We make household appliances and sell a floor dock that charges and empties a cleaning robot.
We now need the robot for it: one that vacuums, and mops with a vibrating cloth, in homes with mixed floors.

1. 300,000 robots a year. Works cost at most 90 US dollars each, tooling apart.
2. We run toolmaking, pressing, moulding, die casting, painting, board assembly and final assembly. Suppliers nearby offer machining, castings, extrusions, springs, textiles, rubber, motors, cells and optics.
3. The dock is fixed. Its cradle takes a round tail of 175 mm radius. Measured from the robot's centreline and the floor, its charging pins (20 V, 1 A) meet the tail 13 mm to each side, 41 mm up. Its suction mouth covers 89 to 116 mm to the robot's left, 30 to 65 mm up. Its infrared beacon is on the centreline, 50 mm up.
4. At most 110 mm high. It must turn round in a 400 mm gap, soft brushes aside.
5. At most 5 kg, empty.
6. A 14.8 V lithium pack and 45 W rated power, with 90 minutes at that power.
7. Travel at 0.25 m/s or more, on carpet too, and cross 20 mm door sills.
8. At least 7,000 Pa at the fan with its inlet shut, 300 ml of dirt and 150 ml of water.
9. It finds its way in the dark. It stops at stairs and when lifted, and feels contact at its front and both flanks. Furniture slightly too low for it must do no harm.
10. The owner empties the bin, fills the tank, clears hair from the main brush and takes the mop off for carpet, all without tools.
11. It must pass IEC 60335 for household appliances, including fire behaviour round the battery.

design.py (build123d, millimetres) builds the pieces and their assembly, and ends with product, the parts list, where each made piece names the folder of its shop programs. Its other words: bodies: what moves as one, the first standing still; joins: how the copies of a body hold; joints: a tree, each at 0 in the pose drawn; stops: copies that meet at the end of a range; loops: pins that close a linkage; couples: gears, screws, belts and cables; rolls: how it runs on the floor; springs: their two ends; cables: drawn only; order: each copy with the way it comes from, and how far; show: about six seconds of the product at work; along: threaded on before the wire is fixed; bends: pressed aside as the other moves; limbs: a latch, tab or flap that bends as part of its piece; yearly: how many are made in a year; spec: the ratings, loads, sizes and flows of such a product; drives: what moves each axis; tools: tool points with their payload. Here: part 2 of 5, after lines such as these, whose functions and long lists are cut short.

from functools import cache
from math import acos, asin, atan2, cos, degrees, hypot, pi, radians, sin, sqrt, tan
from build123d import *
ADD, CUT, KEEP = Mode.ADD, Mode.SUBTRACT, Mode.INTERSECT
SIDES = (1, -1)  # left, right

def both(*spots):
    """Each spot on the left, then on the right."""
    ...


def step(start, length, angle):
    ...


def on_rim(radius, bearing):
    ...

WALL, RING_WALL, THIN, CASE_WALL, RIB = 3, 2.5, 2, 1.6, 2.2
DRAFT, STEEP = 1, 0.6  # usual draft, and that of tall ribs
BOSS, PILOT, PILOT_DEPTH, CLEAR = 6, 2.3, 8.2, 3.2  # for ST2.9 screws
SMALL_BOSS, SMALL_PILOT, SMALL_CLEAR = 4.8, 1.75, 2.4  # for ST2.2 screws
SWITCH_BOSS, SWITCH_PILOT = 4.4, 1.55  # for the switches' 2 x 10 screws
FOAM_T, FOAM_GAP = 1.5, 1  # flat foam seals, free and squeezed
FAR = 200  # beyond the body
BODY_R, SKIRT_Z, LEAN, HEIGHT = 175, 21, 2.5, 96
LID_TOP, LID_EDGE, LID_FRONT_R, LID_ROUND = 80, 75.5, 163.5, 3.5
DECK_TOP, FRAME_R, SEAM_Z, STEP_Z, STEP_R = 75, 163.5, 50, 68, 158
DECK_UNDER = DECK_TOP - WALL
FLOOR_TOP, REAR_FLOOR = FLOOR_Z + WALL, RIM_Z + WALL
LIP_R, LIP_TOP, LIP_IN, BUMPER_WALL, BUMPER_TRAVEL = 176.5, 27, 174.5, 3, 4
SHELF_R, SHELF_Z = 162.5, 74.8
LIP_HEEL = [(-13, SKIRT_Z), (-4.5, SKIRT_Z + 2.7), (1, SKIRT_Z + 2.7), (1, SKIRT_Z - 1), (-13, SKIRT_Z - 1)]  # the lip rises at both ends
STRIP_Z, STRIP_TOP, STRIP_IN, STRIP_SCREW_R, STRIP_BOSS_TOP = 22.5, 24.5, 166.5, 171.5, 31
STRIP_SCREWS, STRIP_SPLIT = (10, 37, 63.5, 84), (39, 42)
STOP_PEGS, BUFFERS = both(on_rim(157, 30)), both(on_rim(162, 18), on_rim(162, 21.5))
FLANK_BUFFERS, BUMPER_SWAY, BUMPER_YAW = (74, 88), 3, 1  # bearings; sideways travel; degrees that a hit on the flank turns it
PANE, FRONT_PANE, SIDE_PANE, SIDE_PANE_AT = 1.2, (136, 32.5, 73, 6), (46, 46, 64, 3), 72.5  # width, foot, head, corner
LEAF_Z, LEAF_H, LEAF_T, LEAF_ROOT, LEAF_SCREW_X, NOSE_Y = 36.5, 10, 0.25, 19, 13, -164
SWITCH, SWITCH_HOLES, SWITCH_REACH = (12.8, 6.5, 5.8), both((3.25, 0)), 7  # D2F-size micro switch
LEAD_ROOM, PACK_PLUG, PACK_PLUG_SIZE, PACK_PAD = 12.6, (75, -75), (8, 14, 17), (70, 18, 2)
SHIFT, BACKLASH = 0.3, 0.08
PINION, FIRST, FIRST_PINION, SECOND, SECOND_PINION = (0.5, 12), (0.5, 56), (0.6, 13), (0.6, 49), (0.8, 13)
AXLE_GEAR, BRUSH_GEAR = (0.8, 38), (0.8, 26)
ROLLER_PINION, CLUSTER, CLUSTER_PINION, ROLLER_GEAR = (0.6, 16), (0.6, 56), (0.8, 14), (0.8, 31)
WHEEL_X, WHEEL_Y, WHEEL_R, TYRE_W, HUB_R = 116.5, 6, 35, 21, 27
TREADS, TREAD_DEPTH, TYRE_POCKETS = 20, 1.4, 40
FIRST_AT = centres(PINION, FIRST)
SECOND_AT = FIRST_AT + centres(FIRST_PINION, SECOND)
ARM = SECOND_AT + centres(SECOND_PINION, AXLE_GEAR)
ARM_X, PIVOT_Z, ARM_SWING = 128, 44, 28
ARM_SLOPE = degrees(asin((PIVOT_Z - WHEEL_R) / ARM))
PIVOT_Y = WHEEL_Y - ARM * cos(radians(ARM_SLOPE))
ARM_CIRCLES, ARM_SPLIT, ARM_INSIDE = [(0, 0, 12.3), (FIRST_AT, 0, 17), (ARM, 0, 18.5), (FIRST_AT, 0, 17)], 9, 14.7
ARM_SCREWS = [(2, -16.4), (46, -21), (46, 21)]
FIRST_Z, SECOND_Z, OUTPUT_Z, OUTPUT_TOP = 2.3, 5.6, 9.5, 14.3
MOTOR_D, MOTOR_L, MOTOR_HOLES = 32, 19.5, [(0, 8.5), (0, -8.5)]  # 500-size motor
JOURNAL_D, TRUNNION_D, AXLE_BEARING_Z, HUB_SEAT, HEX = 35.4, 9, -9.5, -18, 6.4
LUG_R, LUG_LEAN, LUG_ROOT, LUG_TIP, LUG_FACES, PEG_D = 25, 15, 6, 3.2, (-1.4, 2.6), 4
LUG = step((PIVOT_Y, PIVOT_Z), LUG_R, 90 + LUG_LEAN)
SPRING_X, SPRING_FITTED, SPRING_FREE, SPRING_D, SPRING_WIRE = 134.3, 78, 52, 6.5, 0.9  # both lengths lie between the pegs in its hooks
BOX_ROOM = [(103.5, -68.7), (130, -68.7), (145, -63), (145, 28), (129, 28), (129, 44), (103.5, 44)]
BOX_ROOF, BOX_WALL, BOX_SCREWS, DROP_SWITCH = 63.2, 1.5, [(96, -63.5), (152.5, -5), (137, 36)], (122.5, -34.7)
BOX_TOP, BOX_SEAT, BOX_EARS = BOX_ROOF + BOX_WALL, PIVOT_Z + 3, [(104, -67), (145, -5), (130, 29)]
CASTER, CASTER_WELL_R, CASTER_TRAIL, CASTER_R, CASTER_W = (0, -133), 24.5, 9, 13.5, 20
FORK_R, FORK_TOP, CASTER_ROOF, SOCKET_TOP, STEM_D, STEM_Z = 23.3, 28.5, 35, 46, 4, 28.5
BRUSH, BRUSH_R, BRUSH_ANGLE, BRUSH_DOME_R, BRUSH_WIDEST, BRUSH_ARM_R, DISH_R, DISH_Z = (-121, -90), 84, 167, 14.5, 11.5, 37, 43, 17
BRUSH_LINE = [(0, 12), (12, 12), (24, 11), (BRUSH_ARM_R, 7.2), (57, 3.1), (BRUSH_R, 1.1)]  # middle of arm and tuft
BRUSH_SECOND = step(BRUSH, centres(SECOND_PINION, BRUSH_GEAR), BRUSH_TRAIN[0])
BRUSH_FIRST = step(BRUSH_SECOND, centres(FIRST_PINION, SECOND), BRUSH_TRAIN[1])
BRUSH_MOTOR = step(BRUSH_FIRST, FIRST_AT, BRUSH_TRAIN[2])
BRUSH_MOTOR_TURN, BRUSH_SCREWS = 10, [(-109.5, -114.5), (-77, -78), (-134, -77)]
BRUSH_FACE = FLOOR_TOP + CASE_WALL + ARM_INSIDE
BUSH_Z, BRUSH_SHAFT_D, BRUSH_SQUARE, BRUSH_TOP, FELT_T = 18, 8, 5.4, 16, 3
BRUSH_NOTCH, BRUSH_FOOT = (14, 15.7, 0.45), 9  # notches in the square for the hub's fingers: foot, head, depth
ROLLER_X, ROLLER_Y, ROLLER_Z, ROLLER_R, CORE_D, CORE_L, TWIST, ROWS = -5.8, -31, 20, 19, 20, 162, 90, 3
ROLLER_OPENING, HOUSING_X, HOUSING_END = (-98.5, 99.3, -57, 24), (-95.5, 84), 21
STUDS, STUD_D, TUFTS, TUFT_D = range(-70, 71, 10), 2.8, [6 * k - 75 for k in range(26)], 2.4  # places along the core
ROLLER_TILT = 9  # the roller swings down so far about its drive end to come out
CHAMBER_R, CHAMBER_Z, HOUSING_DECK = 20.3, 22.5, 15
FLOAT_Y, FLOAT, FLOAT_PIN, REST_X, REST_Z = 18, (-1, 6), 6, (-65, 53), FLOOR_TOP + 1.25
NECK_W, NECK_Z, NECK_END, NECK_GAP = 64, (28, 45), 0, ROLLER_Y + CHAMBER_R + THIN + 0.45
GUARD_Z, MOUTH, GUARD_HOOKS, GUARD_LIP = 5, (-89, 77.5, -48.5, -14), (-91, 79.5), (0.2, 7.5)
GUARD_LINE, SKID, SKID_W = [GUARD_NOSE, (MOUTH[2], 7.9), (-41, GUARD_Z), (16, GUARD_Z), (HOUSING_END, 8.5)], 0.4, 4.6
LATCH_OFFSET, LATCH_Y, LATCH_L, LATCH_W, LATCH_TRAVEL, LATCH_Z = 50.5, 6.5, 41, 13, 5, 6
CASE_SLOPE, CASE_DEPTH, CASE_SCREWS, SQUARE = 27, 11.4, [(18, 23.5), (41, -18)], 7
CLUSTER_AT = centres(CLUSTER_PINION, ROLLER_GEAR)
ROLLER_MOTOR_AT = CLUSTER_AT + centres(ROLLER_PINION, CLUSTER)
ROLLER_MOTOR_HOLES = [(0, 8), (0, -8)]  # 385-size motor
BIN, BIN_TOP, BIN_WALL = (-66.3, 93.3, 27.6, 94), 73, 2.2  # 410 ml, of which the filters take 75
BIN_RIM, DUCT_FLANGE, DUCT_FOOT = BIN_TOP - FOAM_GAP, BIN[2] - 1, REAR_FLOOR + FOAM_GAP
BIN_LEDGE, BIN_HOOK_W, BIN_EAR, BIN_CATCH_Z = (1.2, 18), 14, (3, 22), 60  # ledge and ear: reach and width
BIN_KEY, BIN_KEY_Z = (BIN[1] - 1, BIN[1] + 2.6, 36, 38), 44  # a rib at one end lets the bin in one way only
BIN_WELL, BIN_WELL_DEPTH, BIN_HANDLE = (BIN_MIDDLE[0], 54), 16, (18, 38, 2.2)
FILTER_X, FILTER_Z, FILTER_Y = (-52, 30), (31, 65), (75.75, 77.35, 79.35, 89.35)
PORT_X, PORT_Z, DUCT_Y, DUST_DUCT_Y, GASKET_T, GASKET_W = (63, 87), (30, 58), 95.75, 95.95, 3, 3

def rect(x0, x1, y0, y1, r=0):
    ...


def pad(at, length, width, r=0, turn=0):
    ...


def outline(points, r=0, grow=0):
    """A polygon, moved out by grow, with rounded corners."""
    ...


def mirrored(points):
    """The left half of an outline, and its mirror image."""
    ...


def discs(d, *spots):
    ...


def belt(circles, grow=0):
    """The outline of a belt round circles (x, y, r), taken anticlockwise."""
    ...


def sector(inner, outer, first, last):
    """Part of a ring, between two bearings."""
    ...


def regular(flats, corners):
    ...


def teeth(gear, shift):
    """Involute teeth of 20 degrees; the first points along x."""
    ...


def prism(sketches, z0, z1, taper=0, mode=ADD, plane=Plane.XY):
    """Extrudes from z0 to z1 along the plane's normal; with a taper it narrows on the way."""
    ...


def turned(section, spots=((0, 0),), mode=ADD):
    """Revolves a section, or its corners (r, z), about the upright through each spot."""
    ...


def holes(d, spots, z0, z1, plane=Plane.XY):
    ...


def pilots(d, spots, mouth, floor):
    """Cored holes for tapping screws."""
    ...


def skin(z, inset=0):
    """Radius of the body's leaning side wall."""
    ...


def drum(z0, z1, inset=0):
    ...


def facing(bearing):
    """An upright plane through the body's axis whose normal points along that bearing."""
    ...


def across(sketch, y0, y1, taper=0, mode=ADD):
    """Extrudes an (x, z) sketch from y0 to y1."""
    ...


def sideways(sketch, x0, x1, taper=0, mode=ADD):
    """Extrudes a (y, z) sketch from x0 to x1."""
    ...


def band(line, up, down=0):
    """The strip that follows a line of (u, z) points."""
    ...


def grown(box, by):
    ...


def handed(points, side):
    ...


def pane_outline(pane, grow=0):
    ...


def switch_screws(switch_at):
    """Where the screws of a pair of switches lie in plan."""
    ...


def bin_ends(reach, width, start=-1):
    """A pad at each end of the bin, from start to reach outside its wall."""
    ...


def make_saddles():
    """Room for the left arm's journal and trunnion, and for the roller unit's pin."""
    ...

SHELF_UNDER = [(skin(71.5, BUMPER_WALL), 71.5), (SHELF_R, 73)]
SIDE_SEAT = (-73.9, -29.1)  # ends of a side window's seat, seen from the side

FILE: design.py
def pane_seats():
    """For each window: the bearing that its seat opens to, the seat, and the sensor's opening behind it."""
    _, foot, head, corner = SIDE_PANE
    sides = [(side * 90, rect(*[side * y for y in SIDE_SEAT], foot - 0.15, head + 0.15, corner - 0.2), rect(side * -47.5, side * -32, 48, 58, 2)) for side in SIDES]
    return [(0, pane_outline(FRONT_PANE, 0.15), rect(-34, 34, 45, 64, 2)), *sides]


@cache
def make_bumper():
    with BuildSketch() as section:
        with BuildLine():
            Polyline((167, SHELF_Z), (SHELF_R, SHELF_Z), *SHELF_UNDER[::-1], (skin(STRIP_TOP, BUMPER_WALL), STRIP_TOP), (LIP_IN, STRIP_TOP), (LIP_IN + 0.1, SKIRT_Z), (LIP_R, SKIRT_Z),
                     (LIP_R - 0.25, LIP_TOP - 0.5), (skin(LIP_TOP), LIP_TOP), (skin(LID_TOP), LID_TOP), (skin(LID_TOP, 1.6), LID_TOP))
            TangentArc((167, SHELF_Z), (skin(LID_TOP, 1.6), LID_TOP), tangent=(1, 0.45))
        make_face()
        fillet(section.vertices().group_by(Axis.Y)[-1], 0.5)
    screws = [on_rim(STRIP_SCREW_R, side * bearing) for bearing in STRIP_SCREWS for side in SIDES]
    with BuildPart() as part:
        turned(section.sketch)
        prism(rect(-FAR, FAR, -FAR, 0), SKIRT_Z, LID_TOP, 2, KEEP)
        sideways(outline(LIP_HEEL), -FAR, FAR, mode=CUT)
        prism(discs(SMALL_BOSS, *screws), STRIP_BOSS_TOP, STRIP_TOP, DRAFT)
        holes(SMALL_PILOT, screws, STRIP_TOP, STRIP_BOSS_TOP - 1.2)
        for bearing, seat, opening in pane_seats():
            with BuildPart(mode=CUT):
                prism(seat, 140, FAR, plane=facing(bearing))
                turned(drum(SKIRT_Z, LID_TOP, PANE), mode=CUT)
            prism(opening, 155, FAR, mode=CUT, plane=facing(bearing))
    return part.part


def make_pane(pane):
    """A window of infrared-passing plastic, flush with the bumper."""
    with BuildPart() as part:
        prism(pane_outline(pane), 140, FAR, plane=facing(0))
        turned(drum(SKIRT_Z, LID_TOP), mode=KEEP)
        turned(drum(SKIRT_Z, LID_TOP, PANE), mode=CUT)
    return part.part


def make_front_window():
    return make_pane(FRONT_PANE)


def make_side_window():
    return make_pane(SIDE_PANE)


def make_front_strip():
    half, end = (STRIP_TOP - STRIP_Z) / 2, STRIP_SPLIT[0]
    with BuildPart() as part:
        tab = [on_rim(*corner) for corner in ((STRIP_IN + 3, 20), (161, 24), (152, 26), (148, 29), (148, 35.5), (161, 36), (STRIP_IN + 3, 38.5), (STRIP_IN + 5, 30))]
        prism([sector(STRIP_IN, LIP_IN - 0.2, -end, end), *[outline(handed(tab, side)) for side in SIDES]], -half, half)
        slot = mirrored([(1.3, 2), (2.2 + BUMPER_SWAY, -2.5), (2.2 + BUMPER_SWAY, -BUMPER_TRAVEL - 2.4)])  # a V that centres the bumper at rest and lets it yield sideways
        prism([Pos(*spot) * outline(slot, 1) for spot in STOP_PEGS], -half, half, mode=CUT)
        holes(SMALL_CLEAR, both(*[on_rim(STRIP_SCREW_R, bearing) for bearing in STRIP_SCREWS[:2]]), -half, half)
    return part.part


def make_side_strip():
    half = (STRIP_TOP - STRIP_Z) / 2
    with BuildPart() as part:
        prism([sector(STRIP_IN, LIP_IN - 0.2, STRIP_SPLIT[1], 88), sector(160, STRIP_IN, 58, 70)], -half, half)
        holes(SMALL_CLEAR, [on_rim(STRIP_SCREW_R, bearing) for bearing in STRIP_SCREWS[2:]], -half, half)
    return part.part


LEAF_BEND, LEAF_R, LEAF_ARM = 2, 3, 26.5


def make_bumper_spring():
    """A leaf across the nose; its arms are bent forward and press the bumper out."""
    with BuildPart() as part:
        with BuildSketch() as section:
            with BuildLine():
                root = Line((0, 0), (LEAF_ROOT, 0))
                outer = JernArc(root @ 1, (1, 0), LEAF_R + LEAF_T, -LEAF_BEND)
                inner = JernArc((LEAF_ROOT, -LEAF_T), (1, 0), LEAF_R, -LEAF_BEND)
                Polyline(outer @ 1, outer @ 1 + outer % 1 * LEAF_ARM, inner @ 1 + inner % 1 * LEAF_ARM, inner @ 1)
                Polyline(inner @ 0, (0, -LEAF_T), (0, 0))
            make_face()
            mirror(about=Plane.YZ)
        extrude(amount=LEAF_H / 2, both=True)
        holes(SMALL_CLEAR, both((LEAF_SCREW_X, 0)), -1, 1, Plane.XZ)
    return part.part


# Gears

def make_pinion(gear, shaft, width):
    with BuildPart() as part:
        prism(teeth(gear, SHIFT), 0, width)
        turned([(0, 0), (shaft / 2 + 0.25, 0), (shaft / 2 - 0.02, 0.3), (shaft / 2 - 0.02, width), (0, width)], mode=CUT)
    return part.part


def make_cluster(wheel, pinion, width, length, pin):
    """A wheel with the next stage's pinion on it, which runs on a steel pin."""
    with BuildPart() as part:
        prism(teeth(wheel, -SHIFT), 0, width)
        prism(teeth(pinion, SHIFT), width, length)
        rim, hub = wheel[0] * (wheel[1] / 2 - 4.5), pinion[0] * (pinion[1] / 2 + 2)
        turned([(hub, width), (hub + 0.3, width - 1), (rim - 0.3, width - 1), (rim, width)], mode=CUT)
        holes(pin + 0.15, [(0, 0)], 0, length)
    return part.part


def make_motor_pinion():
    return make_pinion(PINION, 2, 3.3)


def make_first_gear():
    return make_cluster(FIRST, FIRST_PINION, 2.8, OUTPUT_Z - FIRST_Z - 0.3, 2)


def make_second_gear():
    return make_cluster(SECOND, SECOND_PINION, 3.3, OUTPUT_TOP - SECOND_Z + 0.2, 2)


def output_wheel(gear, z0, z1, hub):
    """Teeth on a rim, with a thinner web between rim and hub."""
    rim = gear[0] * (gear[1] / 2 - 3.8)
    prism(teeth(gear, -SHIFT), z0, z1)
    for face, way in ((z0, 1), (z1, -1)):
        turned([(hub, face), (hub + 0.3, face + 1.2 * way), (rim - 0.3, face + 1.2 * way), (rim, face)], mode=CUT)


def make_axle_gear():
    """The last gear, in one piece with the axle: a seat for a 688 bearing, and a hexagon for the wheel."""
    shoulder = AXLE_BEARING_Z + 5
    with BuildPart() as part:
        output_wheel(AXLE_GEAR, OUTPUT_Z, OUTPUT_TOP, 4.9)
        turned([(0, AXLE_BEARING_Z), (3.7, AXLE_BEARING_Z), (4, AXLE_BEARING_Z + 0.3), (4, shoulder), (4.65, shoulder), (4.9, OUTPUT_Z), (4, OUTPUT_TOP), (4, ARM_INSIDE + CASE_WALL), (0, ARM_INSIDE + CASE_WALL)])
        prism(regular(HEX, 6), AXLE_BEARING_Z, HUB_SEAT + 0.3, STEEP)
        prism(discs(5), ARM_INSIDE + CASE_WALL, AXLE_BEARING_Z + 3, STEEP, CUT)
        pilots(PILOT, [(0, 0)], HUB_SEAT + 0.3, 0)
    return part.part


def make_brush_gear():
    """The side brush's last gear, in one piece with its shaft and square; the brush clicks into two notches."""
    foot, (z0, z1, depth) = BRUSH_FACE - OUTPUT_TOP, BRUSH_NOTCH
    with BuildPart() as part:
        output_wheel(BRUSH_GEAR, foot, BRUSH_FACE - OUTPUT_Z, 5)
        prism(discs(10), foot, foot - 0.3)
        prism(discs(BRUSH_SHAFT_D), foot - 0.3, BRUSH_TOP, STEEP)
        prism(regular(BRUSH_SQUARE, 4), BRUSH_TOP, BRUSH_FOOT + 1.3, STEEP)
        prism(regular(BRUSH_SQUARE - 0.12, 4), BRUSH_FOOT + 1.3, BRUSH_FOOT + 0.3, 30)
        face = BRUSH_SQUARE / 2
        sideways([outline(handed([(face - depth, z0 + 0.2), (face + depth, z0 - 0.2), (face + depth, z1), (face - depth, z1)], side)) for side in SIDES], -5, 5, mode=CUT)
        prism(discs(4.2), BRUSH_FACE - OUTPUT_Z, BRUSH_TOP + 1.5, STEEP, CUT)
        prism(discs(2), BRUSH_FOOT, BRUSH_TOP - 0.5, mode=CUT)
    return part.part


def make_roller_pinion():
    return make_pinion(ROLLER_PINION, 2.3, 4.2)


def make_roller_cluster():
    return make_cluster(CLUSTER, CLUSTER_PINION, 3.8, 8.8, 3)


def make_roller_gear():
    """Its hub runs in a 6801 bearing and takes the roller's square."""
    with BuildPart() as part:
        output_wheel(ROLLER_GEAR, 2, 6.5, 7)
        turned([(0, -4.5), (5.7, -4.5), (6.02, -4.2), (6.02, 1.5), (7, 1.5), (7, 2), (0, 2)])
        prism(regular(SQUARE + 0.3, 4), -4.5, 4.5, STEEP, CUT)
    return part.part


# Wheel module; the right arm, cover and box mirror the left ones

GEAR_PINS = [(FIRST_AT, 0), (SECOND_AT, 0)]
LUG_IN_ARM = step((0, 0), LUG_R, 90 + LUG_LEAN + ARM_SLOPE)


def ears(spots, d, toward):
    """Tabs that reach from screw places in to a housing's wall."""
    return [belt([(x, y, d / 2), (*step((x, y), 3, degrees(atan2(v - y, u - x))), d / 2)]) for (x, y), (u, v) in zip(spots, toward)]


def arm_ears():
    return ears(ARM_SCREWS, SMALL_BOSS + 0.4, [(x, 0) for x, _ in ARM_SCREWS])


@cache
def make_left_arm():
    shoulder, cup, lug = AXLE_BEARING_Z + 5, -24, belt([(0, 0, LUG_ROOT), (*LUG_IN_ARM, LUG_TIP)])
    with BuildPart() as part:
        prism([belt(ARM_CIRCLES), *arm_ears()], 0, ARM_SPLIT, STEEP)
        prism(lug, 0, LUG_FACES[1])  # the spring's lug, braced on the motor cup
        prism(lug - discs(MOTOR_D + 2), 0, LUG_FACES[0])
        prism(belt(ARM_CIRCLES, -CASE_WALL), ARM_SPLIT, CASE_WALL, STEEP, CUT)
        turned([(0, CASE_WALL), (18.5, CASE_WALL), (18.5, 0), (18.25, cup), (JOURNAL_D / 2 + 0.03, cup), (JOURNAL_D / 2 - 0.03, cup - 2.4), (16.5, cup - 2.4), (16.25, 0), (0, 0)])  # motor cup
        turned([(0, 0), (10.1, 0), (10, AXLE_BEARING_Z), (0, AXLE_BEARING_Z)], [(ARM, 0)])
        turned([(0, AXLE_BEARING_Z), (8.3, AXLE_BEARING_Z), (8.01, AXLE_BEARING_Z + 0.3), (7.96, shoulder), (7.1, shoulder), (7, CASE_WALL), (0, CASE_WALL)], [(ARM, 0)], CUT)  # 688 bearing
        prism(discs(PEG_D, LUG_IN_ARM), LUG_FACES[1], SPRING_X - ARM_X + 3.5, STEEP)
        prism(discs(5, GEAR_PINS[0]), CASE_WALL, FIRST_Z - 0.15)
        prism(discs(4.6, GEAR_PINS[1]), CASE_WALL, SECOND_Z - 0.15, DRAFT)
        holes(1.98, GEAR_PINS, 0, SECOND_Z)
        prism(discs(2.3, GEAR_PINS[1]), 0, 2.5, DRAFT, CUT)
        prism([discs(6.6), discs(2.3, *MOTOR_HOLES)], 0, CASE_WALL, mode=CUT)
        pilots(SMALL_PILOT, ARM_SCREWS, ARM_SPLIT, 0)
    return part.part


@cache
def make_left_arm_cover():
    top = ARM_INSIDE + CASE_WALL
    with BuildPart() as part:
        prism(belt(ARM_CIRCLES, -0.1), ARM_SPLIT, top, DRAFT)
        chamfer(part.faces().sort_by(Axis.Z)[-1].edges(), 0.8)
        prism(arm_ears(), ARM_SPLIT, ARM_SPLIT + THIN)
        prism(belt(ARM_CIRCLES, -CASE_WALL), ARM_SPLIT, ARM_INSIDE, DRAFT, CUT)
        turned([(0, top), (6, top), (6, top + 0.4), (TRUNNION_D / 2, top + 0.4), (TRUNNION_D / 2, top + 2.7), (TRUNNION_D / 2 - 0.3, top + 3), (0, top + 3)])
        prism(discs(5.4), top + 3, top, mode=CUT)
        prism(discs(4.8, GEAR_PINS[0]), ARM_INSIDE, OUTPUT_Z - 0.15, DRAFT)
        prism([discs(2.06, *GEAR_PINS), discs(SMALL_CLEAR, *ARM_SCREWS)], ARM_SPLIT, top, mode=CUT)
        holes(8.2, [(ARM, 0)], ARM_INSIDE, top)
    return part.part


def lug_stop():
    """Where the lug's rear edge crosses the box's roof with the wheel right down."""
    lean = radians(ARM_SWING - LUG_LEAN)
    slant = lean - asin((LUG_ROOT - LUG_TIP) / LUG_R)
    return PIVOT_Y + (LUG_ROOT + (BOX_TOP - PIVOT_Z) * sin(slant)) / cos(slant)


SPRING_PEG = (SPRING_X, LUG[0] + SPRING_FITTED + PEG_D)


def drop_switch_at(side):
    """A wheel-drop switch lies on the box's roof; the lug presses its lever in the last 4 of the wheel's drop."""
    return Pos(side * DROP_SWITCH[0], DROP_SWITCH[1], BOX_TOP + SWITCH[2] / 2) * Rot(0, 0 if side > 0 else 180, 0)


DROP_SWITCH_SCREWS = switch_screws(drop_switch_at)


@cache
def make_left_wheel_box():
    """Hood over wheel and arm; its notches cap the saddles of the arm and the roller unit"""
    x0, x1, axle = BOX_ROOM[0][0], BOX_ROOM[4][0], (WHEEL_Y, WHEEL_R)
    with BuildPart() as part:
        prism(outline(BOX_ROOM, 3.8, 1.8), PIVOT_Z, BOX_TOP, STEEP)
        with BuildPart():
            sideways(discs(2 * (WHEEL_R + 0.8 + BOX_WALL), axle), 90, 140)
            prism(rect(x0 - 1.8, x1 + 1.5, -40, 44), PIVOT_Z, DECK_TOP, STEEP, KEEP)
        prism([belt([(*spot, 3.5), (*root, 3.4)]) for spot, root in zip(BOX_SCREWS, BOX_EARS)], PIVOT_Z, BOX_SEAT, STEEP)
        prism(outline(BOX_ROOM, 2), PIVOT_Z, BOX_ROOF, STEEP, CUT)
        with BuildPart(mode=CUT):
            sideways(discs(2 * (WHEEL_R + 0.8), axle), 90, 140)
            prism(rect(x0, x1 - 0.3, -40, 44), PIVOT_Z, DECK_TOP, STEEP, KEEP)
        add(make_saddles(), mode=CUT)
        prism(rect(ARM_X + LUG_FACES[0] - 0.6, SPRING_X + 4, LUG[0] - LUG_TIP - 0.8, lug_stop()), BOX_ROOF, BOX_TOP, mode=CUT)
        prism(rect(ARM_X + 2.2, ARM_X + 12, WHEEL_Y + 2.4, WHEEL_Y + 4.4), BOX_ROOF, WHEEL_R + 18.3, DRAFT)  # the arm's upper stop
        prism(discs(PEG_D, SPRING_PEG), BOX_TOP, DECK_UNDER - 0.4, STEEP)
        prism(rect(SPRING_X - 1.2, SPRING_X + 1.2, SPRING_PEG[1], BOX_ROOM[3][1] + 1.4), BOX_TOP, LUG[1] - SPRING_WIRE, STEEP)  # the peg's gusset
        prism(rect(SPRING_X + 4.1, SPRING_X + 5.7, LUG[0] - LUG_TIP, lug_stop()), BOX_TOP, LUG[1] + PEG_D / 2, STEEP)  # keeps the spring's hook on the lug's peg
        prism(discs(SWITCH_BOSS, *DROP_SWITCH_SCREWS[:2]), BOX_ROOF, BOX_TOP - 4.8, STEEP)
        holes(SWITCH_PILOT, DROP_SWITCH_SCREWS[:2], BOX_TOP, BOX_TOP - 4.8)
        holes(CLEAR, BOX_SCREWS, PIVOT_Z, BOX_SEAT)
    return part.part


def make_right_arm():
    return mirror(make_left_arm(), Plane.XY)


def make_right_arm_cover():
    return mirror(make_left_arm_cover(), Plane.XY)


def make_right_wheel_box():
    return mirror(make_left_wheel_box(), Plane.YZ)


WHEEL_AT = WHEEL_X - ARM_X
HUB_RIM = [(HUB_R - 0.2, -TYRE_W / 2), (HUB_R, 0), (HUB_R - 0.2, TYRE_W / 2)]


@cache
def make_wheel():
    """Dished toward the arm, so that it covers the bearing boss."""
    web, half = HUB_SEAT - WHEEL_AT, TYRE_W / 2
    with BuildPart() as part:
        turned([(0, web - THIN), (HUB_R - 2.7, web - THIN), (HUB_R - 2.6, -half), *HUB_RIM, (HUB_R - 2.4, half), (HUB_R - 2.7, web), (5.35, web), (5.2, AXLE_BEARING_Z - WHEEL_AT), (0, AXLE_BEARING_Z - WHEEL_AT)])
        prism([pad(step((0, 0), 15, 60 * k), 21, 1.5, turn=60 * k) for k in range(6)], web, web + 7, DRAFT)
        prism(regular(HEX + 0.15, 6), AXLE_BEARING_Z - WHEEL_AT, web, STEEP, CUT)
        holes(CLEAR, [(0, 0)], web - THIN, web)
    return part.part


def make_tyre():
    half, pitch = TYRE_W / 2, 360 / TREADS
    with BuildPart() as part:
        turned([*HUB_RIM[::-1], (WHEEL_R - 0.2, -half), (WHEEL_R, 0), (WHEEL_R - 0.2, half)])
        for face, start in ((half, 0), (-half, pitch / 2)):
            prism([pad(step((0, 0), WHEEL_R, start + k * pitch), 2 * TREAD_DEPTH, 3.6, turn=start + k * pitch) for k in range(TREADS)], face, 0, DRAFT, CUT)
            prism([pad(step((0, 0), HUB_R + 3.2, k * 360 / TYRE_POCKETS), 3, 3, turn=k * 360 / TYRE_POCKETS) for k in range(TYRE_POCKETS)], face, face / 7, DRAFT, CUT)
    return part.part


def make_coil(outer, wire, length):
    with BuildPart() as part:
        Cylinder(outer / 2, length, align=(Align.CENTER, Align.CENTER, Align.MIN))
        Hole(outer / 2 - wire)
    return part.part


def make_wheel_spring():
    return make_coil(SPRING_D, SPRING_WIRE, SPRING_FITTED)


# Caster

FORK_POCKET = (-CASTER_W / 2 - 0.5, CASTER_W / 2 + 0.5, -40, CASTER_R - CASTER_TRAIL + 1)
FORK_WIDEST, FORK_HOLE, FORK_NOTCH = 17, 2.97, (30, 2.2)


@cache
def make_fork_bowl():
    with BuildPart() as part:
        with BuildSketch() as section:
            with BuildLine():
                Polyline((FORK_R - 9, 7.5), (0, 7.5), (0, FORK_TOP + THIN), (FORK_R - 0.25, FORK_TOP + THIN), (FORK_R, FORK_WIDEST))
                TangentArc((FORK_R - 9, 7.5), (FORK_R, FORK_WIDEST), tangent=(1, 0.1))
            make_face()
        turned(section.sketch)
    return part.part


def make_caster_fork():
    with BuildPart() as part:
        add(make_fork_bowl())
        with BuildPart(mode=CUT):
            with BuildSketch() as section:
                with BuildLine():
                    Polyline((FORK_R - 9.2, 9.5), (0, 9.5), (0, FORK_TOP + THIN), (FORK_R - 2, FORK_TOP + THIN), (FORK_R - 2.25, FORK_WIDEST))
                    TangentArc((FORK_R - 9.2, 9.5), (FORK_R - 2.25, FORK_WIDEST), tangent=(1, 0.1))
                make_face()
            turned(section.sketch)
            prism(rect(*grown(FORK_POCKET, 2.2)), 6, FORK_TOP + THIN, STEEP, CUT)
            prism(pad((0, -CASTER_TRAIL), 2 * FORK_R, FORK_NOTCH[1] + 3.6), 6, FORK_WIDEST - 0.5, STEEP, CUT)
        prism(rect(*FORK_POCKET), 6, FORK_TOP, STEEP, CUT)
        prism(pad((0, -CASTER_TRAIL), *FORK_NOTCH), 6, CASTER_R, STEEP, CUT)
        prism(discs(8.4), FORK_TOP + THIN, CASTER_ROOF - 0.1, DRAFT)
        holes(STEM_D - 0.04, [(0, 0)], FORK_TOP, CASTER_ROOF)
        sideways(discs(FORK_HOLE, (-CASTER_TRAIL, CASTER_R)), -FORK_R, FORK_R, mode=CUT)
    return part.part


def make_caster_roller():
    half = CASTER_W / 2
    with BuildPart() as part:
        with BuildSketch() as section:
            with BuildLine():
                ThreePointArc((CASTER_R - 1.5, -half), (CASTER_R, 0), (CASTER_R - 1.5, half))
                Polyline((CASTER_R - 1.5, half), (CASTER_R - 3.4, half), (CASTER_R - 3.6, 1), (3.8, 1), (3.6, half), (1.7, half), (1.58, 0), (1.7, -half), (3.6, -half), (3.8, -1), (CASTER_R - 3.6, -1), (CASTER_R - 3.4, -half), (CASTER_R - 1.5, -half))
            make_face()
        turned(section.sketch)
    return part.part


STEM_HEAD, STEM_GROOVE, STEM_L = (7, 1.2), (3.2, SOCKET_TOP + 0.1 - STEM_Z, 0.7), 20.5  # groove for a DIN 6799 clip


def make_caster_stem():
    (head, thick), (groove, at, wide), r = STEM_HEAD, STEM_GROOVE, STEM_D / 2
    with BuildPart() as part:
        turned([(0, -thick), (head / 2 - 0.3, -thick), (head / 2, 0.3 - thick), (head / 2, 0), (r, 0), (r, at), (groove / 2, at), (groove / 2, at + wide), (r, at + wide), (r, STEM_L - 0.4), (r - 0.4, STEM_L), (0, STEM_L)])
    return part.part


# Side brush

BRUSH_CIRCLES = [(*BRUSH, 13.3), (*BRUSH_FIRST, 16.8), (*BRUSH_MOTOR, 12.5), (*BRUSH_SECOND, 17.5)]
BRUSH_PINS = [BRUSH_FIRST, BRUSH_SECOND]


def brush_ears():
    return [belt([(*spot, 3.4), (*step(spot, 7, degrees(atan2(BRUSH_SECOND[1] - spot[1], BRUSH_SECOND[0] - spot[0]))), 4.5)]) for spot in BRUSH_SCREWS]


def make_brush_case():
    """Tray of the side brush's gearbox, with the bush for its shaft"""
    rim, floor = BRUSH_FACE - CASE_WALL, FLOOR_TOP + CASE_WALL
    with BuildPart() as part:
        prism(belt(BRUSH_CIRCLES), rim, FLOOR_TOP, STEEP)
        prism(brush_ears(), rim, rim - THIN)
        prism(belt(BRUSH_CIRCLES, -CASE_WALL), rim, floor, STEEP, CUT)
        prism(discs(12, BRUSH), FLOOR_TOP, BUSH_Z, STEEP)
        prism(discs(BRUSH_SHAFT_D + 0.2, BRUSH), floor, BUSH_Z, STEEP, CUT)
        prism(discs(4.8, BRUSH_FIRST), floor, BRUSH_FACE - OUTPUT_Z + 0.15, DRAFT)
        prism([discs(1.97, *BRUSH_PINS), discs(CLEAR, *BRUSH_SCREWS)], FLOOR_TOP, rim, mode=CUT)
    return part.part


def brush_motor_holes():
    return [step(BRUSH_MOTOR, MOTOR_HOLES[0][1], BRUSH_MOTOR_TURN + turn) for turn in (0, 180)]


def make_brush_case_lid():
    """Carries the motor"""
    rim = BRUSH_FACE - CASE_WALL
    with BuildPart() as part:
        prism([belt(BRUSH_CIRCLES), *brush_ears()], rim, BRUSH_FACE)
        prism(discs(5, BRUSH_FIRST), rim, BRUSH_FACE - FIRST_Z + 0.15)
        prism(discs(4.6, BRUSH_SECOND), rim, BRUSH_FACE - SECOND_Z + 0.15, DRAFT)
        prism([discs(2.06, *BRUSH_PINS), discs(CLEAR, *BRUSH_SCREWS), discs(6.6, BRUSH_MOTOR), discs(2.3, *brush_motor_holes())], BRUSH_FACE - SECOND_Z, BRUSH_FACE, mode=CUT)
    return part.part


TUFT_LINE = [((BRUSH_LINE[2][0] + BRUSH_ARM_R) / 2, (BRUSH_LINE[2][1] + BRUSH_LINE[3][1]) / 2), *BRUSH_LINE[3:]]


@cache
def make_tuft():
    with BuildPart() as part:
        across(band(TUFT_LINE, 1, 1), -5, 5)
        prism(outline([(TUFT_LINE[0][0], -1.4), (BRUSH_ARM_R, -1.4), (BRUSH_R, -3.2), (BRUSH_R, 3.2), (BRUSH_ARM_R, 1.4), (TUFT_LINE[0][0], 1.4)]), 0, BRUSH_TOP, mode=KEEP)
    return part.part


HUB_FACE, HUB_FINGER = BRUSH_SQUARE / 2 + 0.04, 1.7  # half the socket, and half a finger's width


@cache
def make_brush_hub():
    """The side brush's hard core: two flats drive it, and two fingers click into the shaft's notches"""
    face, (z0, z1, depth), root = HUB_FACE, BRUSH_NOTCH, BRUSH_FOOT + 1.2
    with BuildPart() as part:
        prism(regular(17, 6), BRUSH_FOOT, root)
        prism(pad((0, 0), 2 * face + 4.4, 2 * face + 7.4, 2.5), root, BRUSH_TOP, STEEP)
        prism(pad((0, 0), 2 * face + 0.12, 2 * face + 4.4), BRUSH_TOP, root, STEEP, CUT)
        prism(regular(2 * face, 4), BRUSH_FOOT, root, mode=CUT)
        tip = face - depth + 0.05
        finger = [(face, root), (face + 1.1, root), (face + 1, z1 - 0.1), (face, z1 - 0.1), (tip, z0 + 0.6), (tip, z0 + 0.22), (face, z0 + 0.04)]
        sideways([outline(handed(finger, side)) for side in SIDES], -HUB_FINGER, HUB_FINGER)
    return part.part


def make_side_brush():
    with BuildPart() as arm:
        across(band(BRUSH_LINE[1:4], 2.2, 2.2), -2.7, 2.7)
    with BuildPart() as part:
        with BuildSketch() as section:
            with BuildLine():
                Polyline((5, 6.8), (0, 6.8), (0, BRUSH_WIDEST), (11, BRUSH_WIDEST), (11.2, BRUSH_TOP), (BRUSH_DOME_R - 0.2, BRUSH_TOP), (BRUSH_DOME_R, BRUSH_WIDEST))
                TangentArc((5, 6.8), (BRUSH_DOME_R, BRUSH_WIDEST), tangent=(1, 0.1))
            make_face()
        turned(section.sketch)
        add([Rot(0, 0, 120 * k) * arm.part for k in range(3)])
        add([Rot(0, 0, 120 * k) * make_tuft() for k in range(3)], mode=CUT)
        add(make_brush_hub(), mode=CUT)  # moulded over its flange
        prism(pad((0, 0), BRUSH_SQUARE + 2, BRUSH_SQUARE + 5.5), BRUSH_FOOT, BRUSH_TOP, mode=CUT)
    return part.part


def make_felt_seal():
    """Turns with the shaft; the brush's hub presses it on the end of the bush"""
    with BuildPart() as part:
        prism(discs(13.4), 0, FELT_T)
        holes(BRUSH_SHAFT_D - 0.55, [(0, 0)], 0, FELT_T)
    return part.part


# Roller unit

CASE_PLANE = Plane((HOUSING_X[1], ROLLER_Y, ROLLER_Z), x_dir=(0, *step((0, 0), 1, CASE_SLOPE)), z_dir=(1, 0, 0))
CASE_CIRCLES = [(0, 0, 15.3), (CLUSTER_AT, 0, 19.6), (ROLLER_MOTOR_AT, 0, 14.6), (CLUSTER_AT, 0, 19.6)]
CASE_EARS = [tuple(CASE_PLANE.from_local_coords(spot))[1:] for spot in CASE_SCREWS]
GUARD_TOP = [(y, z + THIN) for y, z in GUARD_LINE]
SKID_LINE = [(MOUTH[2], GUARD_LINE[1][1] + SKID), *GUARD_LINE[2:]]  # the skids grow out of the ramp without a step
LATCHES = [(ROLLER_X + side * LATCH_OFFSET, LATCH_Y) for side in SIDES]
LATCH_POSTS, LATCH_POST, LATCH_SPRING, LATCH_SPRING_Z = (12, -15), (6, 5.4), (5, 0.5, 13, 17), 11.3  # offsets; length, width; outer, wire, fitted, free
LATCH_FIN = LATCH_POSTS[0] - LATCH_POST[0] / 2 - LATCH_SPRING[2]  # inner end of the spring, from the latch's middle
BOLT_GRIP, BOLT_RAMP, BRIDGE_RAMP = 3, 1, (4, 5.6)  # a steep ramp on the bridge, wider than the grip, lets the guard click shut
HOOK_Z, HOOK_SHIFT = (16, 18), 1.9  # the guard slides back so far to unhook


def chamber(r, foot):
    """Section of the arch over the roller."""
    with BuildSketch() as sketch:
        with BuildLine():
            lean = (CHAMBER_Z - foot) * tan(radians(DRAFT))
            Polyline((ROLLER_Y - r, CHAMBER_Z), (ROLLER_Y - r - lean, foot), (ROLLER_Y + r + lean, foot), (ROLLER_Y + r, CHAMBER_Z))
            ThreePointArc((ROLLER_Y + r, CHAMBER_Z), (ROLLER_Y, CHAMBER_Z + r - 0.2), (ROLLER_Y - r, CHAMBER_Z))
        make_face()
    return sketch.sketch


def housing_foot():
    """Section of what lies under the housing's rim, where the guard sits."""
    nose = [(y + HOOK_SHIFT, z) for y, z in GUARD_TOP[:3]]
    return outline([*nose, *GUARD_TOP[3:], (FAR, GUARD_TOP[-1][1]), (FAR, -FAR), (-FAR, -FAR), (-FAR, GUARD_TOP[0][1])])


def hook_windows():
    return [rect(x - 2.2, x + 2.2, HOOK_Z[0] - 0.1, HOOK_Z[1] + 1) for x in GUARD_HOOKS]


def neck_gap():
    return rect(ROLLER_X - NECK_W / 2 - 0.5, ROLLER_X + NECK_W / 2 + 0.5, NECK_GAP, NECK_END + 0.5)


def neck_bore():
    return rect(*grown((ROLLER_X - NECK_W / 2, ROLLER_X + NECK_W / 2, *NECK_Z), -THIN), 2)


def u_notch(y, z, d):
    return belt([(y, z, d / 2), (y, 0, d / 2 + 0.3)])

@cache
def make_roller_housing():
    (x0, x1), foot, deck = HOUSING_X, GUARD_Z + THIN, HOUSING_DECK + THIN
    back = ROLLER_Y + CHAMBER_R + THIN
    with BuildPart() as part:
        sideways(chamber(CHAMBER_R + THIN, foot), x0, x1)
        prism(rect(x0 - 1, x1 + 1, back - 1, HOUSING_END + 0.1), foot, deck, DRAFT)
        prism(rect(ROLLER_X - NECK_W / 2, ROLLER_X + NECK_W / 2, ROLLER_Y, NECK_END), NECK_Z[0], NECK_Z[1], DRAFT)
        prism(rect(ROLLER_X - NECK_W / 2 - 1.5, ROLLER_X + NECK_W / 2 + 1.5, back - 3, NECK_GAP + 0.4), deck - 1, NECK_Z[0], STEEP)  # web under the neck
        prism(rect(x0 - 2, x0 + 2.8, FLOAT_Y - 12, HOUSING_END - 0.2), deck - 1, PIVOT_Z + 4, STEEP)  # hinge lug
        for (y, z), base in zip(CASE_EARS, (CHAMBER_Z + 19, deck - 1)):
            prism(rect(x1 - 2.3, x1 + 2, y - 3.2, y + 3.2), base, z + 2.8, STEEP)  # ears for the gear case
        across(rect(*REST_X, REST_Z, REST_Z + THIN), ROLLER_Y - 17, ROLLER_OPENING[2] - 3.5, STEEP)  # a ledge that catches the unit when the robot is lifted, and keeps grit off the main board
        prism(rect(x0, x1, -FAR, FAR), 0, SEAM_Z + 10, mode=KEEP)

        # Hollows for the roller and the latches, the way to the duct, and the comb
        with BuildPart(mode=CUT):
            sideways(chamber(CHAMBER_R, foot), x0, x1)
            prism(rect(x0 + 1.8, x1 - 1.8, -FAR, FAR), foot, SEAM_Z, STEEP, KEEP)
        prism(rect(x0 + 1.8, x1 - 1.8, back + 0.3, HOUSING_END - THIN), foot, HOUSING_DECK, DRAFT, CUT)
        prism(neck_gap(), HOUSING_DECK, NECK_Z[0], STEEP, CUT)
        across(neck_bore(), NECK_END, ROLLER_Y + 3, DRAFT, CUT)
        for ahead in (1.5, 6.5):  # the teeth dip into the bristles and clear the blades
            tips = ROLLER_Z + sqrt((ROLLER_R + 0.2) ** 2 - (ahead - 1.2) ** 2)
            prism([pad((ROLLER_X + (k - 9.5) * 8, ROLLER_Y - ahead), 1.5, 2.4) for k in range(20)], CHAMBER_Z + CHAMBER_R, tips, DRAFT)

        # Seats of the roller's bearings, the guard, its latches and the hinge pin
        sideways(u_notch(ROLLER_Y, ROLLER_Z, 13.2), x0, x0 + 3, mode=CUT)
        sideways(u_notch(ROLLER_Y, ROLLER_Z, 24.8), x1 - 3, x1, mode=CUT)
        sideways(housing_foot(), x0, x1, mode=CUT)
        across(hook_windows(), -60, ROLLER_Y - CHAMBER_R + 1, mode=CUT)
        for side, (x, y) in zip(SIDES, LATCHES):
            length, width = LATCH_POST
            prism([pad((x + side * (u - LATCH_TRAVEL / 2), y), length + LATCH_TRAVEL, width + 0.4) for u in LATCH_POSTS], HOUSING_DECK, deck, mode=CUT)
            prism(pad((x + side * (LATCH_FIN - 0.9), y), 1.8, 7), HOUSING_DECK, LATCH_Z + THIN + 0.6, STEEP)
        sideways(discs(9, (FLOAT_Y - 1.5, PIVOT_Z - 0.5)), x0, -101.2, DRAFT)
        sideways(discs(FLOAT_PIN, (FLOAT_Y, PIVOT_Z)), -101.2, -103.8)
        sideways(discs(3, (FLOAT_Y, PIVOT_Z)), -103.8, x0, DRAFT, CUT)
        sideways(discs(SMALL_CLEAR, *CASE_EARS), x1 - 3, x1, mode=CUT)
    return part.part


def case_ears():
    return ears(CASE_SCREWS, SMALL_BOSS + 0.4, [(x, 0) for x, _ in CASE_SCREWS])


def make_gear_case():
    """Holds the roller's motor, gears and drive bearing; its apron runs on beside the guard."""
    in_plane = lambda points: [tuple(CASE_PLANE.to_local_coords(Vector(0, y, z)))[:2] for y, z in points]
    sole = [(y, z - SKID) for y, z in GUARD_LINE]
    with BuildPart() as part:
        prism([belt(CASE_CIRCLES), *case_ears(), outline(in_plane(sole + GUARD_TOP[::-1]))], 0, CASE_DEPTH, STEEP)
        prism(outline(in_plane([*GUARD_TOP[:1], *[(y, z + 1) for y, z in GUARD_LINE[1:]], (HOUSING_END, HOUSING_DECK), (ROLLER_Y, ROLLER_Z)])), 0, 1.5)  # web
        prism(belt(CASE_CIRCLES, -CASE_WALL), CASE_DEPTH, 1.5, STEEP, CUT)
        prism(discs(24.6), 0, -5, STEEP)
        turned([(0, -5), (9.6, -5), (9.6, -3.5), (10.46, -3.5), (10.51, 1.2), (10.8, 1.5), (0, 1.5)], mode=CUT)  # 6801 bearing
        prism(discs(6, (CLUSTER_AT, 0)), 1.5, 1.9)
        prism([discs(2.98, (CLUSTER_AT, 0)), discs(10.1, (ROLLER_MOTOR_AT, 0)), discs(2.8, *[(ROLLER_MOTOR_AT + x, y) for x, y in ROLLER_MOTOR_HOLES])], 0, 2, mode=CUT)
        pilots(SMALL_PILOT, CASE_SCREWS, CASE_DEPTH, CASE_DEPTH / 2)
        pilots(SMALL_PILOT, CASE_SCREWS, 0, CASE_DEPTH / 2)
    return part.part


def make_gear_case_lid():
    """Closes the gear case, and carries the roller unit's left hinge pin."""
    pin, top, x1 = tuple(CASE_PLANE.to_local_coords(Vector(0, FLOAT_Y, PIVOT_Z)))[:2], CASE_DEPTH + CASE_WALL, HOUSING_X[1]
    with BuildPart() as part:
        prism([belt(CASE_CIRCLES, -0.1), *case_ears(), belt([(*pin, 4.4), (ROLLER_MOTOR_AT, 0, 12)])], CASE_DEPTH, top)
        prism(discs(8.4, pin), top, 101.2 - x1, DRAFT)
        prism(discs(FLOAT_PIN, pin), 101.2 - x1, 103.8 - x1)
        prism(discs(6, (CLUSTER_AT, 0)), CASE_DEPTH, CASE_DEPTH - 0.4)
        prism([discs(3.06, (CLUSTER_AT, 0)), discs(SMALL_CLEAR, *CASE_SCREWS), discs(3, pin)], CASE_DEPTH - 1, 103.8 - x1, mode=CUT)
    return part.part


def row_plane(z, turn=0):
    """At that place along a row of the roller: the plane on the axis whose normal points out through the row."""
    return Plane((0, 0, z), x_dir=(0, 0, 1), z_dir=(*step((0, 0), 1, turn + TWIST * (abs(z) / (CORE_L / 2) - 0.5)), 0))


def core_holes():
    """Plane and diameter of each hole for a blade's stud or a tuft"""
    return [(row_plane(z, 360 * (k + shift) / ROWS), d) for places, d, shift in ((STUDS, STUD_D, 0), (TUFTS, TUFT_D, 0.5)) for k in range(ROWS) for z in places]


def make_roller_core():
    with BuildPart() as part:
        Cylinder(CORE_D / 2, CORE_L)
        Hole(CORE_D / 2 - RING_WALL)
        add([Solid.make_cylinder(d / 2, CORE_D / 4, plane.offset(CORE_D / 3)) for plane, d in core_holes()], mode=CUT)
    return part.part


def make_row(root, tip, height, anchor, places):
    """One V of the roller: a row that twists back from the middle to both ends, and is anchored in the core's holes."""
    section = outline([(CORE_D / 2 - 1, -root / 2), (height, -tip / 2), (height, tip / 2), (CORE_D / 2 - 1, root / 2)]).face()
    with BuildPart() as part:
        add(Solid.extrude_linear_with_rotation(section.rotate(Axis.Z, -TWIST / 2), (0, 0, 0), (0, 0, CORE_L / 2), TWIST))
        mirror(about=Plane.XY)
        Cylinder(CORE_D / 2, CORE_L + 2, rotation=(0, 0, 180), mode=CUT)
        with BuildPart(mode=Mode.PRIVATE) as stud:
            turned(anchor)
        add([row_plane(z) * stud.part for z in places])
    return part.part


def make_roller_blade():
    """Barbed studs button it through the core's wall"""
    r, inside = STUD_D / 2 - 0.03, CORE_D / 2 - RING_WALL - 0.25
    return make_row(3.3, 1.4, ROLLER_R - 0.1, [(0, inside - 1.6), (r - 0.4, inside - 1.6), (r + 0.45, inside - 0.3), (r + 0.45, inside), (r, inside), (r, CORE_D / 2 + 0.5), (0, CORE_D / 2 + 0.5)], STUDS)


def make_bristle_row():
    """Tufts, each stapled in its hole, that fan out into one row and reach the floor."""
    r, foot = TUFT_D / 2 - 0.02, CORE_D / 2 - RING_WALL + 0.1
    return make_row(2.6, 3.6, ROLLER_Z - 0.08, [(0, foot), (r, foot), (r, CORE_D / 2 + 0.5), (0, CORE_D / 2 + 0.5)], TUFTS)


PLUG_R, PLUG_FLANGE, CAP_COLLAR, SQUARE_LAND = 14, 2.5, (1.4, 3.1), 6.8


def roller_plug():
    """A spigot for the core and a flange that keeps hair off the bearing."""
    r = CORE_D / 2 - RING_WALL
    turned([(0, 0), (r - THIN, 0), (r - 1.8, -8), (r - 0.1, -8), (r - 0.02, 0), (PLUG_R, 0), (PLUG_R, 1.2), (8, PLUG_FLANGE), (0, PLUG_FLANGE)])


def make_drive_plug():
    with BuildPart() as part:
        roller_plug()
        prism(regular(SQUARE, 4), PLUG_FLANGE, SQUARE_LAND, STEEP)
        prism(regular(SQUARE - 0.1, 4), SQUARE_LAND, SQUARE_LAND + 3.5, ROLLER_TILT + 4)  # crowned, so that the roller tilts out
        prism(discs(3), 0, SQUARE_LAND + 1, DRAFT, CUT)
    return part.part


def make_idle_plug():
    with BuildPart() as part:
        roller_plug()
        turned([(0, PLUG_FLANGE), (2.7, PLUG_FLANGE), (2.7, 3.2), (2, 3.2), (2, 6.9), (1.7, 7.2), (0, 7.2)])  # 684 bearing
    return part.part


def make_bearing_cap():
    with BuildPart() as part:
        turned([(4.8, 0), (6.5, 0), (6.5, CAP_COLLAR[0]), (10, CAP_COLLAR[0]), (10, CAP_COLLAR[1]), (6.5, CAP_COLLAR[1]), (6.45, 6), (0, 6), (0, 4.6), (3.6, 4.6), (3.6, 4), (4.5, 4), (4.5, 0.3)])
    return part.part


def latch_windows(grow=0):
    """Wide enough for the latches to pass as the guard swings shut or slides off its hooks."""
    back, front, half = LATCH_W / 2 + 0.9 + grow, LATCH_W / 2 + HOOK_SHIFT + 0.2 + grow, LATCH_L / 2
    return [rect(x - side * (half + LATCH_TRAVEL + 0.4 + grow), x + side * (half - BOLT_GRIP), y - front, y + back) for side, (x, y) in zip(SIDES, LATCHES)]


def make_guard_reliefs():
    """Openings for the latches and their bolts, and the gaps under the hooks."""
    with BuildPart() as part:
        prism([pad((x + side * (LATCH_L / 2 - 2), y), 4.8, LATCH_W + 0.6) for side, (x, y) in zip(SIDES, LATCHES)], GUARD_Z, LATCH_Z + THIN + 0.1, DRAFT)
        prism(latch_windows(), GUARD_Z, GUARD_Z + THIN)
        prism([rect(x - 2.2, x + 2.2, -60, ROLLER_Y - CHAMBER_R + 0.3) for x in GUARD_HOOKS], GUARD_Z, HOOK_Z[0], STEEP)
    return part.part


@cache
def make_guard():
    (x0, x1), top, front = HOUSING_X, GUARD_Z + THIN, ROLLER_Y - CHAMBER_R
    with BuildPart() as part:
        sideways(band(GUARD_LINE, THIN), x0, x1)
        for x in GUARD_HOOKS:
            sideways(band(SKID_LINE, 1, SKID), x - SKID_W / 2, x + SKID_W / 2)
        with BuildPart(mode=CUT):
            prism(discs(3, (GUARD_HOOKS[0] + 5.5, MOUTH[2] - 2.4), (GUARD_HOOKS[1] - 5.5, MOUTH[2] - 2.4)), GUARD_Z, HOUSING_DECK)
            sideways(band(GUARD_LINE, 0.7, 1), x0, x1, mode=KEEP)
        prism(rect(MOUTH[0], MOUTH[1], MOUTH[3], MOUTH[3] + 1.6), GUARD_Z, top + 1)  # carries the lip
        for side, (x, y) in zip(SIDES, LATCHES):
            edge, (run, rise), foot = x + side * (LATCH_L / 2 - BOLT_GRIP), BRIDGE_RAMP, LATCH_Z + THIN + 0.6
            with BuildPart():  # the bridge that the bolt runs under
                prism(rect(edge, edge + side * (run + 1), y - LATCH_W / 2 - 2.2, y + LATCH_W / 2 + 2.2), top, foot + rise, DRAFT)
                across(outline([(edge, foot), (edge + side * run, foot + rise), (edge, foot + rise)]), y - LATCH_W, y + LATCH_W, mode=CUT)
            prism(rect(x + side * (1.5 - LATCH_TRAVEL), x + side * 14.6, y, y + 11.6), GUARD_Z, HOUSING_DECK, mode=CUT)
        prism([pad((ROLLER_X + k * 79, LATCH_Y - 1.5), 8, 7, 1) for k in (-1, 0, 1)], GUARD_Z, GUARD_Z + 0.6, mode=CUT)
        prism(rect(*MOUTH), 0, HOUSING_DECK, mode=CUT)
        prism(rect(x0, x0 + 1.8, ROLLER_Y - 5, ROLLER_Y + 4), top, ROLLER_Z - 6.6, STEEP)  # traps the bearing cap
        for x in GUARD_HOOKS:
            prism(rect(x - 1.8, x + 1.8, front, front + 2.4), GUARD_Z + 5, HOOK_Z[1], STEEP)
            prism(rect(x - 1.7, x + 1.7, front - 1.6, front + 1), *HOOK_Z)
        add(make_guard_reliefs(), mode=CUT)
    return part.part


def make_guard_lip():
    """Moulded onto the guard in a second shot; it wraps over the rib behind the mouth."""
    y, rib = MOUTH[3], GUARD_Z + THIN + 1
    with BuildPart() as part:
        sideways(outline([(y - 1, GUARD_LIP[0]), (y, GUARD_LIP[0]), (y, rib), (y + 1.5, rib), (y + 1.5, rib + 1), (y - 0.3, rib + 1), (y - 1, GUARD_LIP[1])]), MOUTH[0] + 0.5, MOUTH[1] - 0.5)
    return part.part


def make_left_latch():
    """Its outer end is the bolt; the grip points to the rear."""
    half, top, posts = LATCH_L / 2, HOUSING_DECK - 0.15, [(u, 0) for u in LATCH_POSTS]
    with BuildPart() as part:
        prism(rect(-half, half, -LATCH_W / 2, LATCH_W / 2, 1.5), LATCH_Z, LATCH_Z + THIN)
        across(outline([(half - BOLT_RAMP, LATCH_Z), (half, LATCH_Z), (half, LATCH_Z + 1.4 * BOLT_RAMP)]), -LATCH_W, LATCH_W, mode=CUT)
        prism(rect(2, 14, -4, 10.5, 1.5), LATCH_Z + THIN, LATCH_Z - 2.5, DRAFT)
        prism(rect(3.8, 12.2, -2.2, 8.7, 1), LATCH_Z - 2.5, LATCH_Z, mode=CUT)
        prism(rect(-half + 0.5, half - 4, -LATCH_W / 2 + 0.3, LATCH_W / 2 - 0.3, 1), LATCH_Z + THIN, top, STEEP)
        prism(rect(-half + 3, half - 5.5, -LATCH_W / 2 + 1.9, LATCH_W / 2 - 1.9), top, LATCH_Z + THIN, STEEP, CUT)
        prism([pad(spot, *LATCH_POST) for spot in posts], LATCH_Z + THIN, HOUSING_DECK + THIN + 0.15, STEEP)  # two posts far apart keep it from cocking
        pilots(PILOT, posts, HOUSING_DECK + THIN + 0.15, LATCH_Z + THIN)
    return part.part


def make_right_latch():
    return mirror(make_left_latch(), Plane.YZ)


def make_latch_spring():
    return make_coil(*LATCH_SPRING[:3])


def make_suction_duct():
    """Silicone sleeve, stretched over the roller's neck; the bin squeezes its flange against the bay's wall"""
    neck = (-NECK_W / 2, NECK_W / 2, *NECK_Z)
    with BuildPart() as part:
        across(rect(*grown(neck, 1.3), 1.5), NECK_END - 5, DUCT_FLANGE, -1.5)
        across(rect(*grown(neck, 4.5), 4), DUCT_FLANGE, DUCT_FLANGE + 1.7)
        across(rect(*grown(neck, 0.6), 0.6), DUCT_FLANGE + 1.7, NECK_END, 1.2, CUT)
        across(rect(*grown(neck, -0.3)), NECK_END - 5, NECK_END, mode=CUT)
    return part.part


# Bin and air path

BIN_Z, FLAP_SEAT = REAR_FLOOR, 1.4
BIN_INLET = (ROLLER_X - NECK_W / 2 + THIN, ROLLER_X + NECK_W / 2 - THIN, NECK_Z[0] + 1.5, NECK_Z[1] - 1.5)
BIN_PORT = (PORT_X[0] + 3, PORT_X[1] - 3, PORT_Z[0] + 2.5, PORT_Z[1] - 7)
PORT_FLAP, INLET_FLAP = (PORT_X[0] + 1, PORT_X[1] - 1, PORT_Z[0] + 0.5, PORT_Z[1] - 0.5), (BIN_INLET[0] - 1.5, BIN_INLET[1] + 1.5, BIN_INLET[2] - 1.5, BIN_INLET[3] + 7)
FILTER_SIZE = (FILTER_X[1] - FILTER_X[0] + 8, BIN_TOP - BIN_Z - BIN_WALL - 0.7)


def bin_lean(z):
    return (BIN_RIM - z) * tan(radians(STEEP))


@cache
def make_bin():
    floor, (f0, f1) = BIN_Z + BIN_WALL, (FILTER_X[0] - 4.2, FILTER_X[1] + 4.2)
    with BuildPart() as part:
        prism(rect(*BIN, 4), BIN_RIM, BIN_Z, STEEP)
        prism(bin_ends(*BIN_LEDGE), BIN_RIM, BIN_CATCH_Z, STEEP)
        prism(rect(*BIN_KEY), BIN_RIM, BIN_KEY_Z, STEEP)
        with BuildPart(mode=CUT):
            prism(rect(*grown(BIN, -BIN_WALL), 2), BIN_RIM, floor, STEEP)
            prism(rect(PORT_X[0] - 1, BIN[1], BIN[3] - 3.4, BIN[3]), floor, PORT_Z[1] + 2, STEEP, CUT)  # backs the flap's seat
            with BuildPart(mode=CUT):  # pocket of the filter layers
                prism(rect(f0 - 2.4, f1 + 2.4, FILTER_Y[0] - 2.5, BIN[3]), floor, BIN_RIM, STEEP)
                prism([rect(f0 - 0.5, f1 + 0.5, FILTER_Y[0] - 0.55, BIN[3] + 2), rect(*FILTER_X, FILTER_Y[0] - 5, FILTER_Y[0] + 2)], BIN_RIM, floor, STEEP, CUT)
        across(rect(*BIN_INLET, 2), BIN[2] - 1, BIN[2] + 4, mode=CUT)
        across([rect(*FILTER_X, *FILTER_Z, 2), rect(*BIN_PORT, 2)], BIN[3] - 4, BIN[3], mode=CUT)
        across(rect(*grown(PORT_FLAP, 0.3), 2), BIN[3] - FLAP_SEAT, BIN[3], mode=CUT)
    return part.part


def make_hook_reliefs():
    """The gaps over the barbs of the bin's lid."""
    with BuildPart() as part:
        prism(bin_ends(BIN_LEDGE[0] + 0.3, BIN_HOOK_W + 0.6, 0.1), DECK_TOP, BIN_CATCH_Z - 0.05, STEEP)
    return part.part


def make_bin_lid():
    """A hook at each end snaps under the bin's ledge, so that the handle carries the bin; a fingernail frees it."""
    catch, foot, (width, length, _) = BIN_CATCH_Z - 0.05, BIN_CATCH_Z - 3, BIN_HANDLE
    inner, tip = BIN_LEDGE[0] + 0.1, BIN_LEDGE[0] - 0.8
    with BuildPart() as part:
        for x, way in zip(BIN, (-1, 1)):
            section = [(inner, BIN_TOP), (inner, catch), (tip, catch), (tip, catch - 0.8), (inner, foot), (BIN_EAR[0], foot), (BIN_EAR[0], BIN_TOP)]
            across(outline([(x + way * u, z) for u, z in section]), BIN[2], BIN[3])
        prism(bin_ends(BIN_EAR[0], BIN_HOOK_W), BIN_TOP, foot, STEEP, KEEP)
        prism([rect(*BIN, 4), *bin_ends(*BIN_EAR)], BIN_TOP, DECK_TOP)
        add(make_hook_reliefs(), mode=CUT)
        with BuildPart():
            prism(rect(*grown(BIN, -BIN_WALL - 0.2), 2), BIN_TOP, BIN_TOP - 3)
            prism([rect(*grown(BIN, -BIN_WALL - 1.7), 1), rect(FILTER_X[0] - 8, FILTER_X[1] + 8, FILTER_Y[0] - 4, BIN[3])], BIN_TOP, BIN_TOP - 3, mode=CUT)
        prism(pad(BIN_WELL, 64, 28, 7), BIN_TOP, DECK_TOP - BIN_WELL_DEPTH - THIN, 3)
        prism(pad(BIN_WELL, width + 3, length + 2, 2), BIN_TOP, BIN_TOP - 1)
        prism(pad(BIN_WELL, 60, 24, 5), DECK_TOP, DECK_TOP - BIN_WELL_DEPTH, 3, CUT)
        prism(pad(BIN_WELL, width + 0.3, length + 0.3, 2), DECK_TOP, DECK_TOP - 1, mode=CUT)
    return part.part


def make_bin_handle():
    """A bar across the lid's well, which two fingers hook under."""
    with BuildPart() as part:
        prism(pad((0, 0), *BIN_HANDLE[:2], 2), 0, BIN_HANDLE[2])
        fillet(part.faces().sort_by(Axis.Z)[-1].edges(), 0.8)
    return part.part


def make_sheet(box, thickness, r=1.5, opening=None):
    """A piece cut from sheet, about its middle."""
    with BuildPart() as part:
        prism(pad((0, 0), box[1] - box[0], box[3] - box[2], r), 0, thickness)
        if opening:
            prism(pad((0, 0), box[1] - box[0] - 2 * opening, box[3] - box[2] - 2 * opening, 1.5), 0, thickness, mode=CUT)
    return part.part


FILTER_GASKET, PORT_GASKET = grown((*FILTER_X, *FILTER_Z), GASKET_W), grown((*PORT_X, *PORT_Z), GASKET_W)


def make_bin_gasket():
    with BuildPart() as part:
        prism(rect(*BIN, 4), 0, FOAM_T)
        prism(rect(*grown(BIN, -BIN_WALL), 2), 0, FOAM_T, mode=CUT)
    return part.part


def make_battery_pad():
    return make_sheet((0, PACK_PAD[0], 0, PACK_PAD[1]), PACK_PAD[2])


def make_inlet_flap():
    return make_sheet(INLET_FLAP, 1)


def make_port_flap():
    return make_sheet(PORT_FLAP, 1)


def make_filter_pad():
    return make_sheet((0, FILTER_SIZE[0], 0, FILTER_SIZE[1]), FILTER_Y[2] - FILTER_Y[1])


def make_filter_gasket():
    return make_sheet(FILTER_GASKET, GASKET_T, 3, GASKET_W)


def make_port_gasket():
    return make_sheet(PORT_GASKET, GASKET_T, 3, GASKET_W)
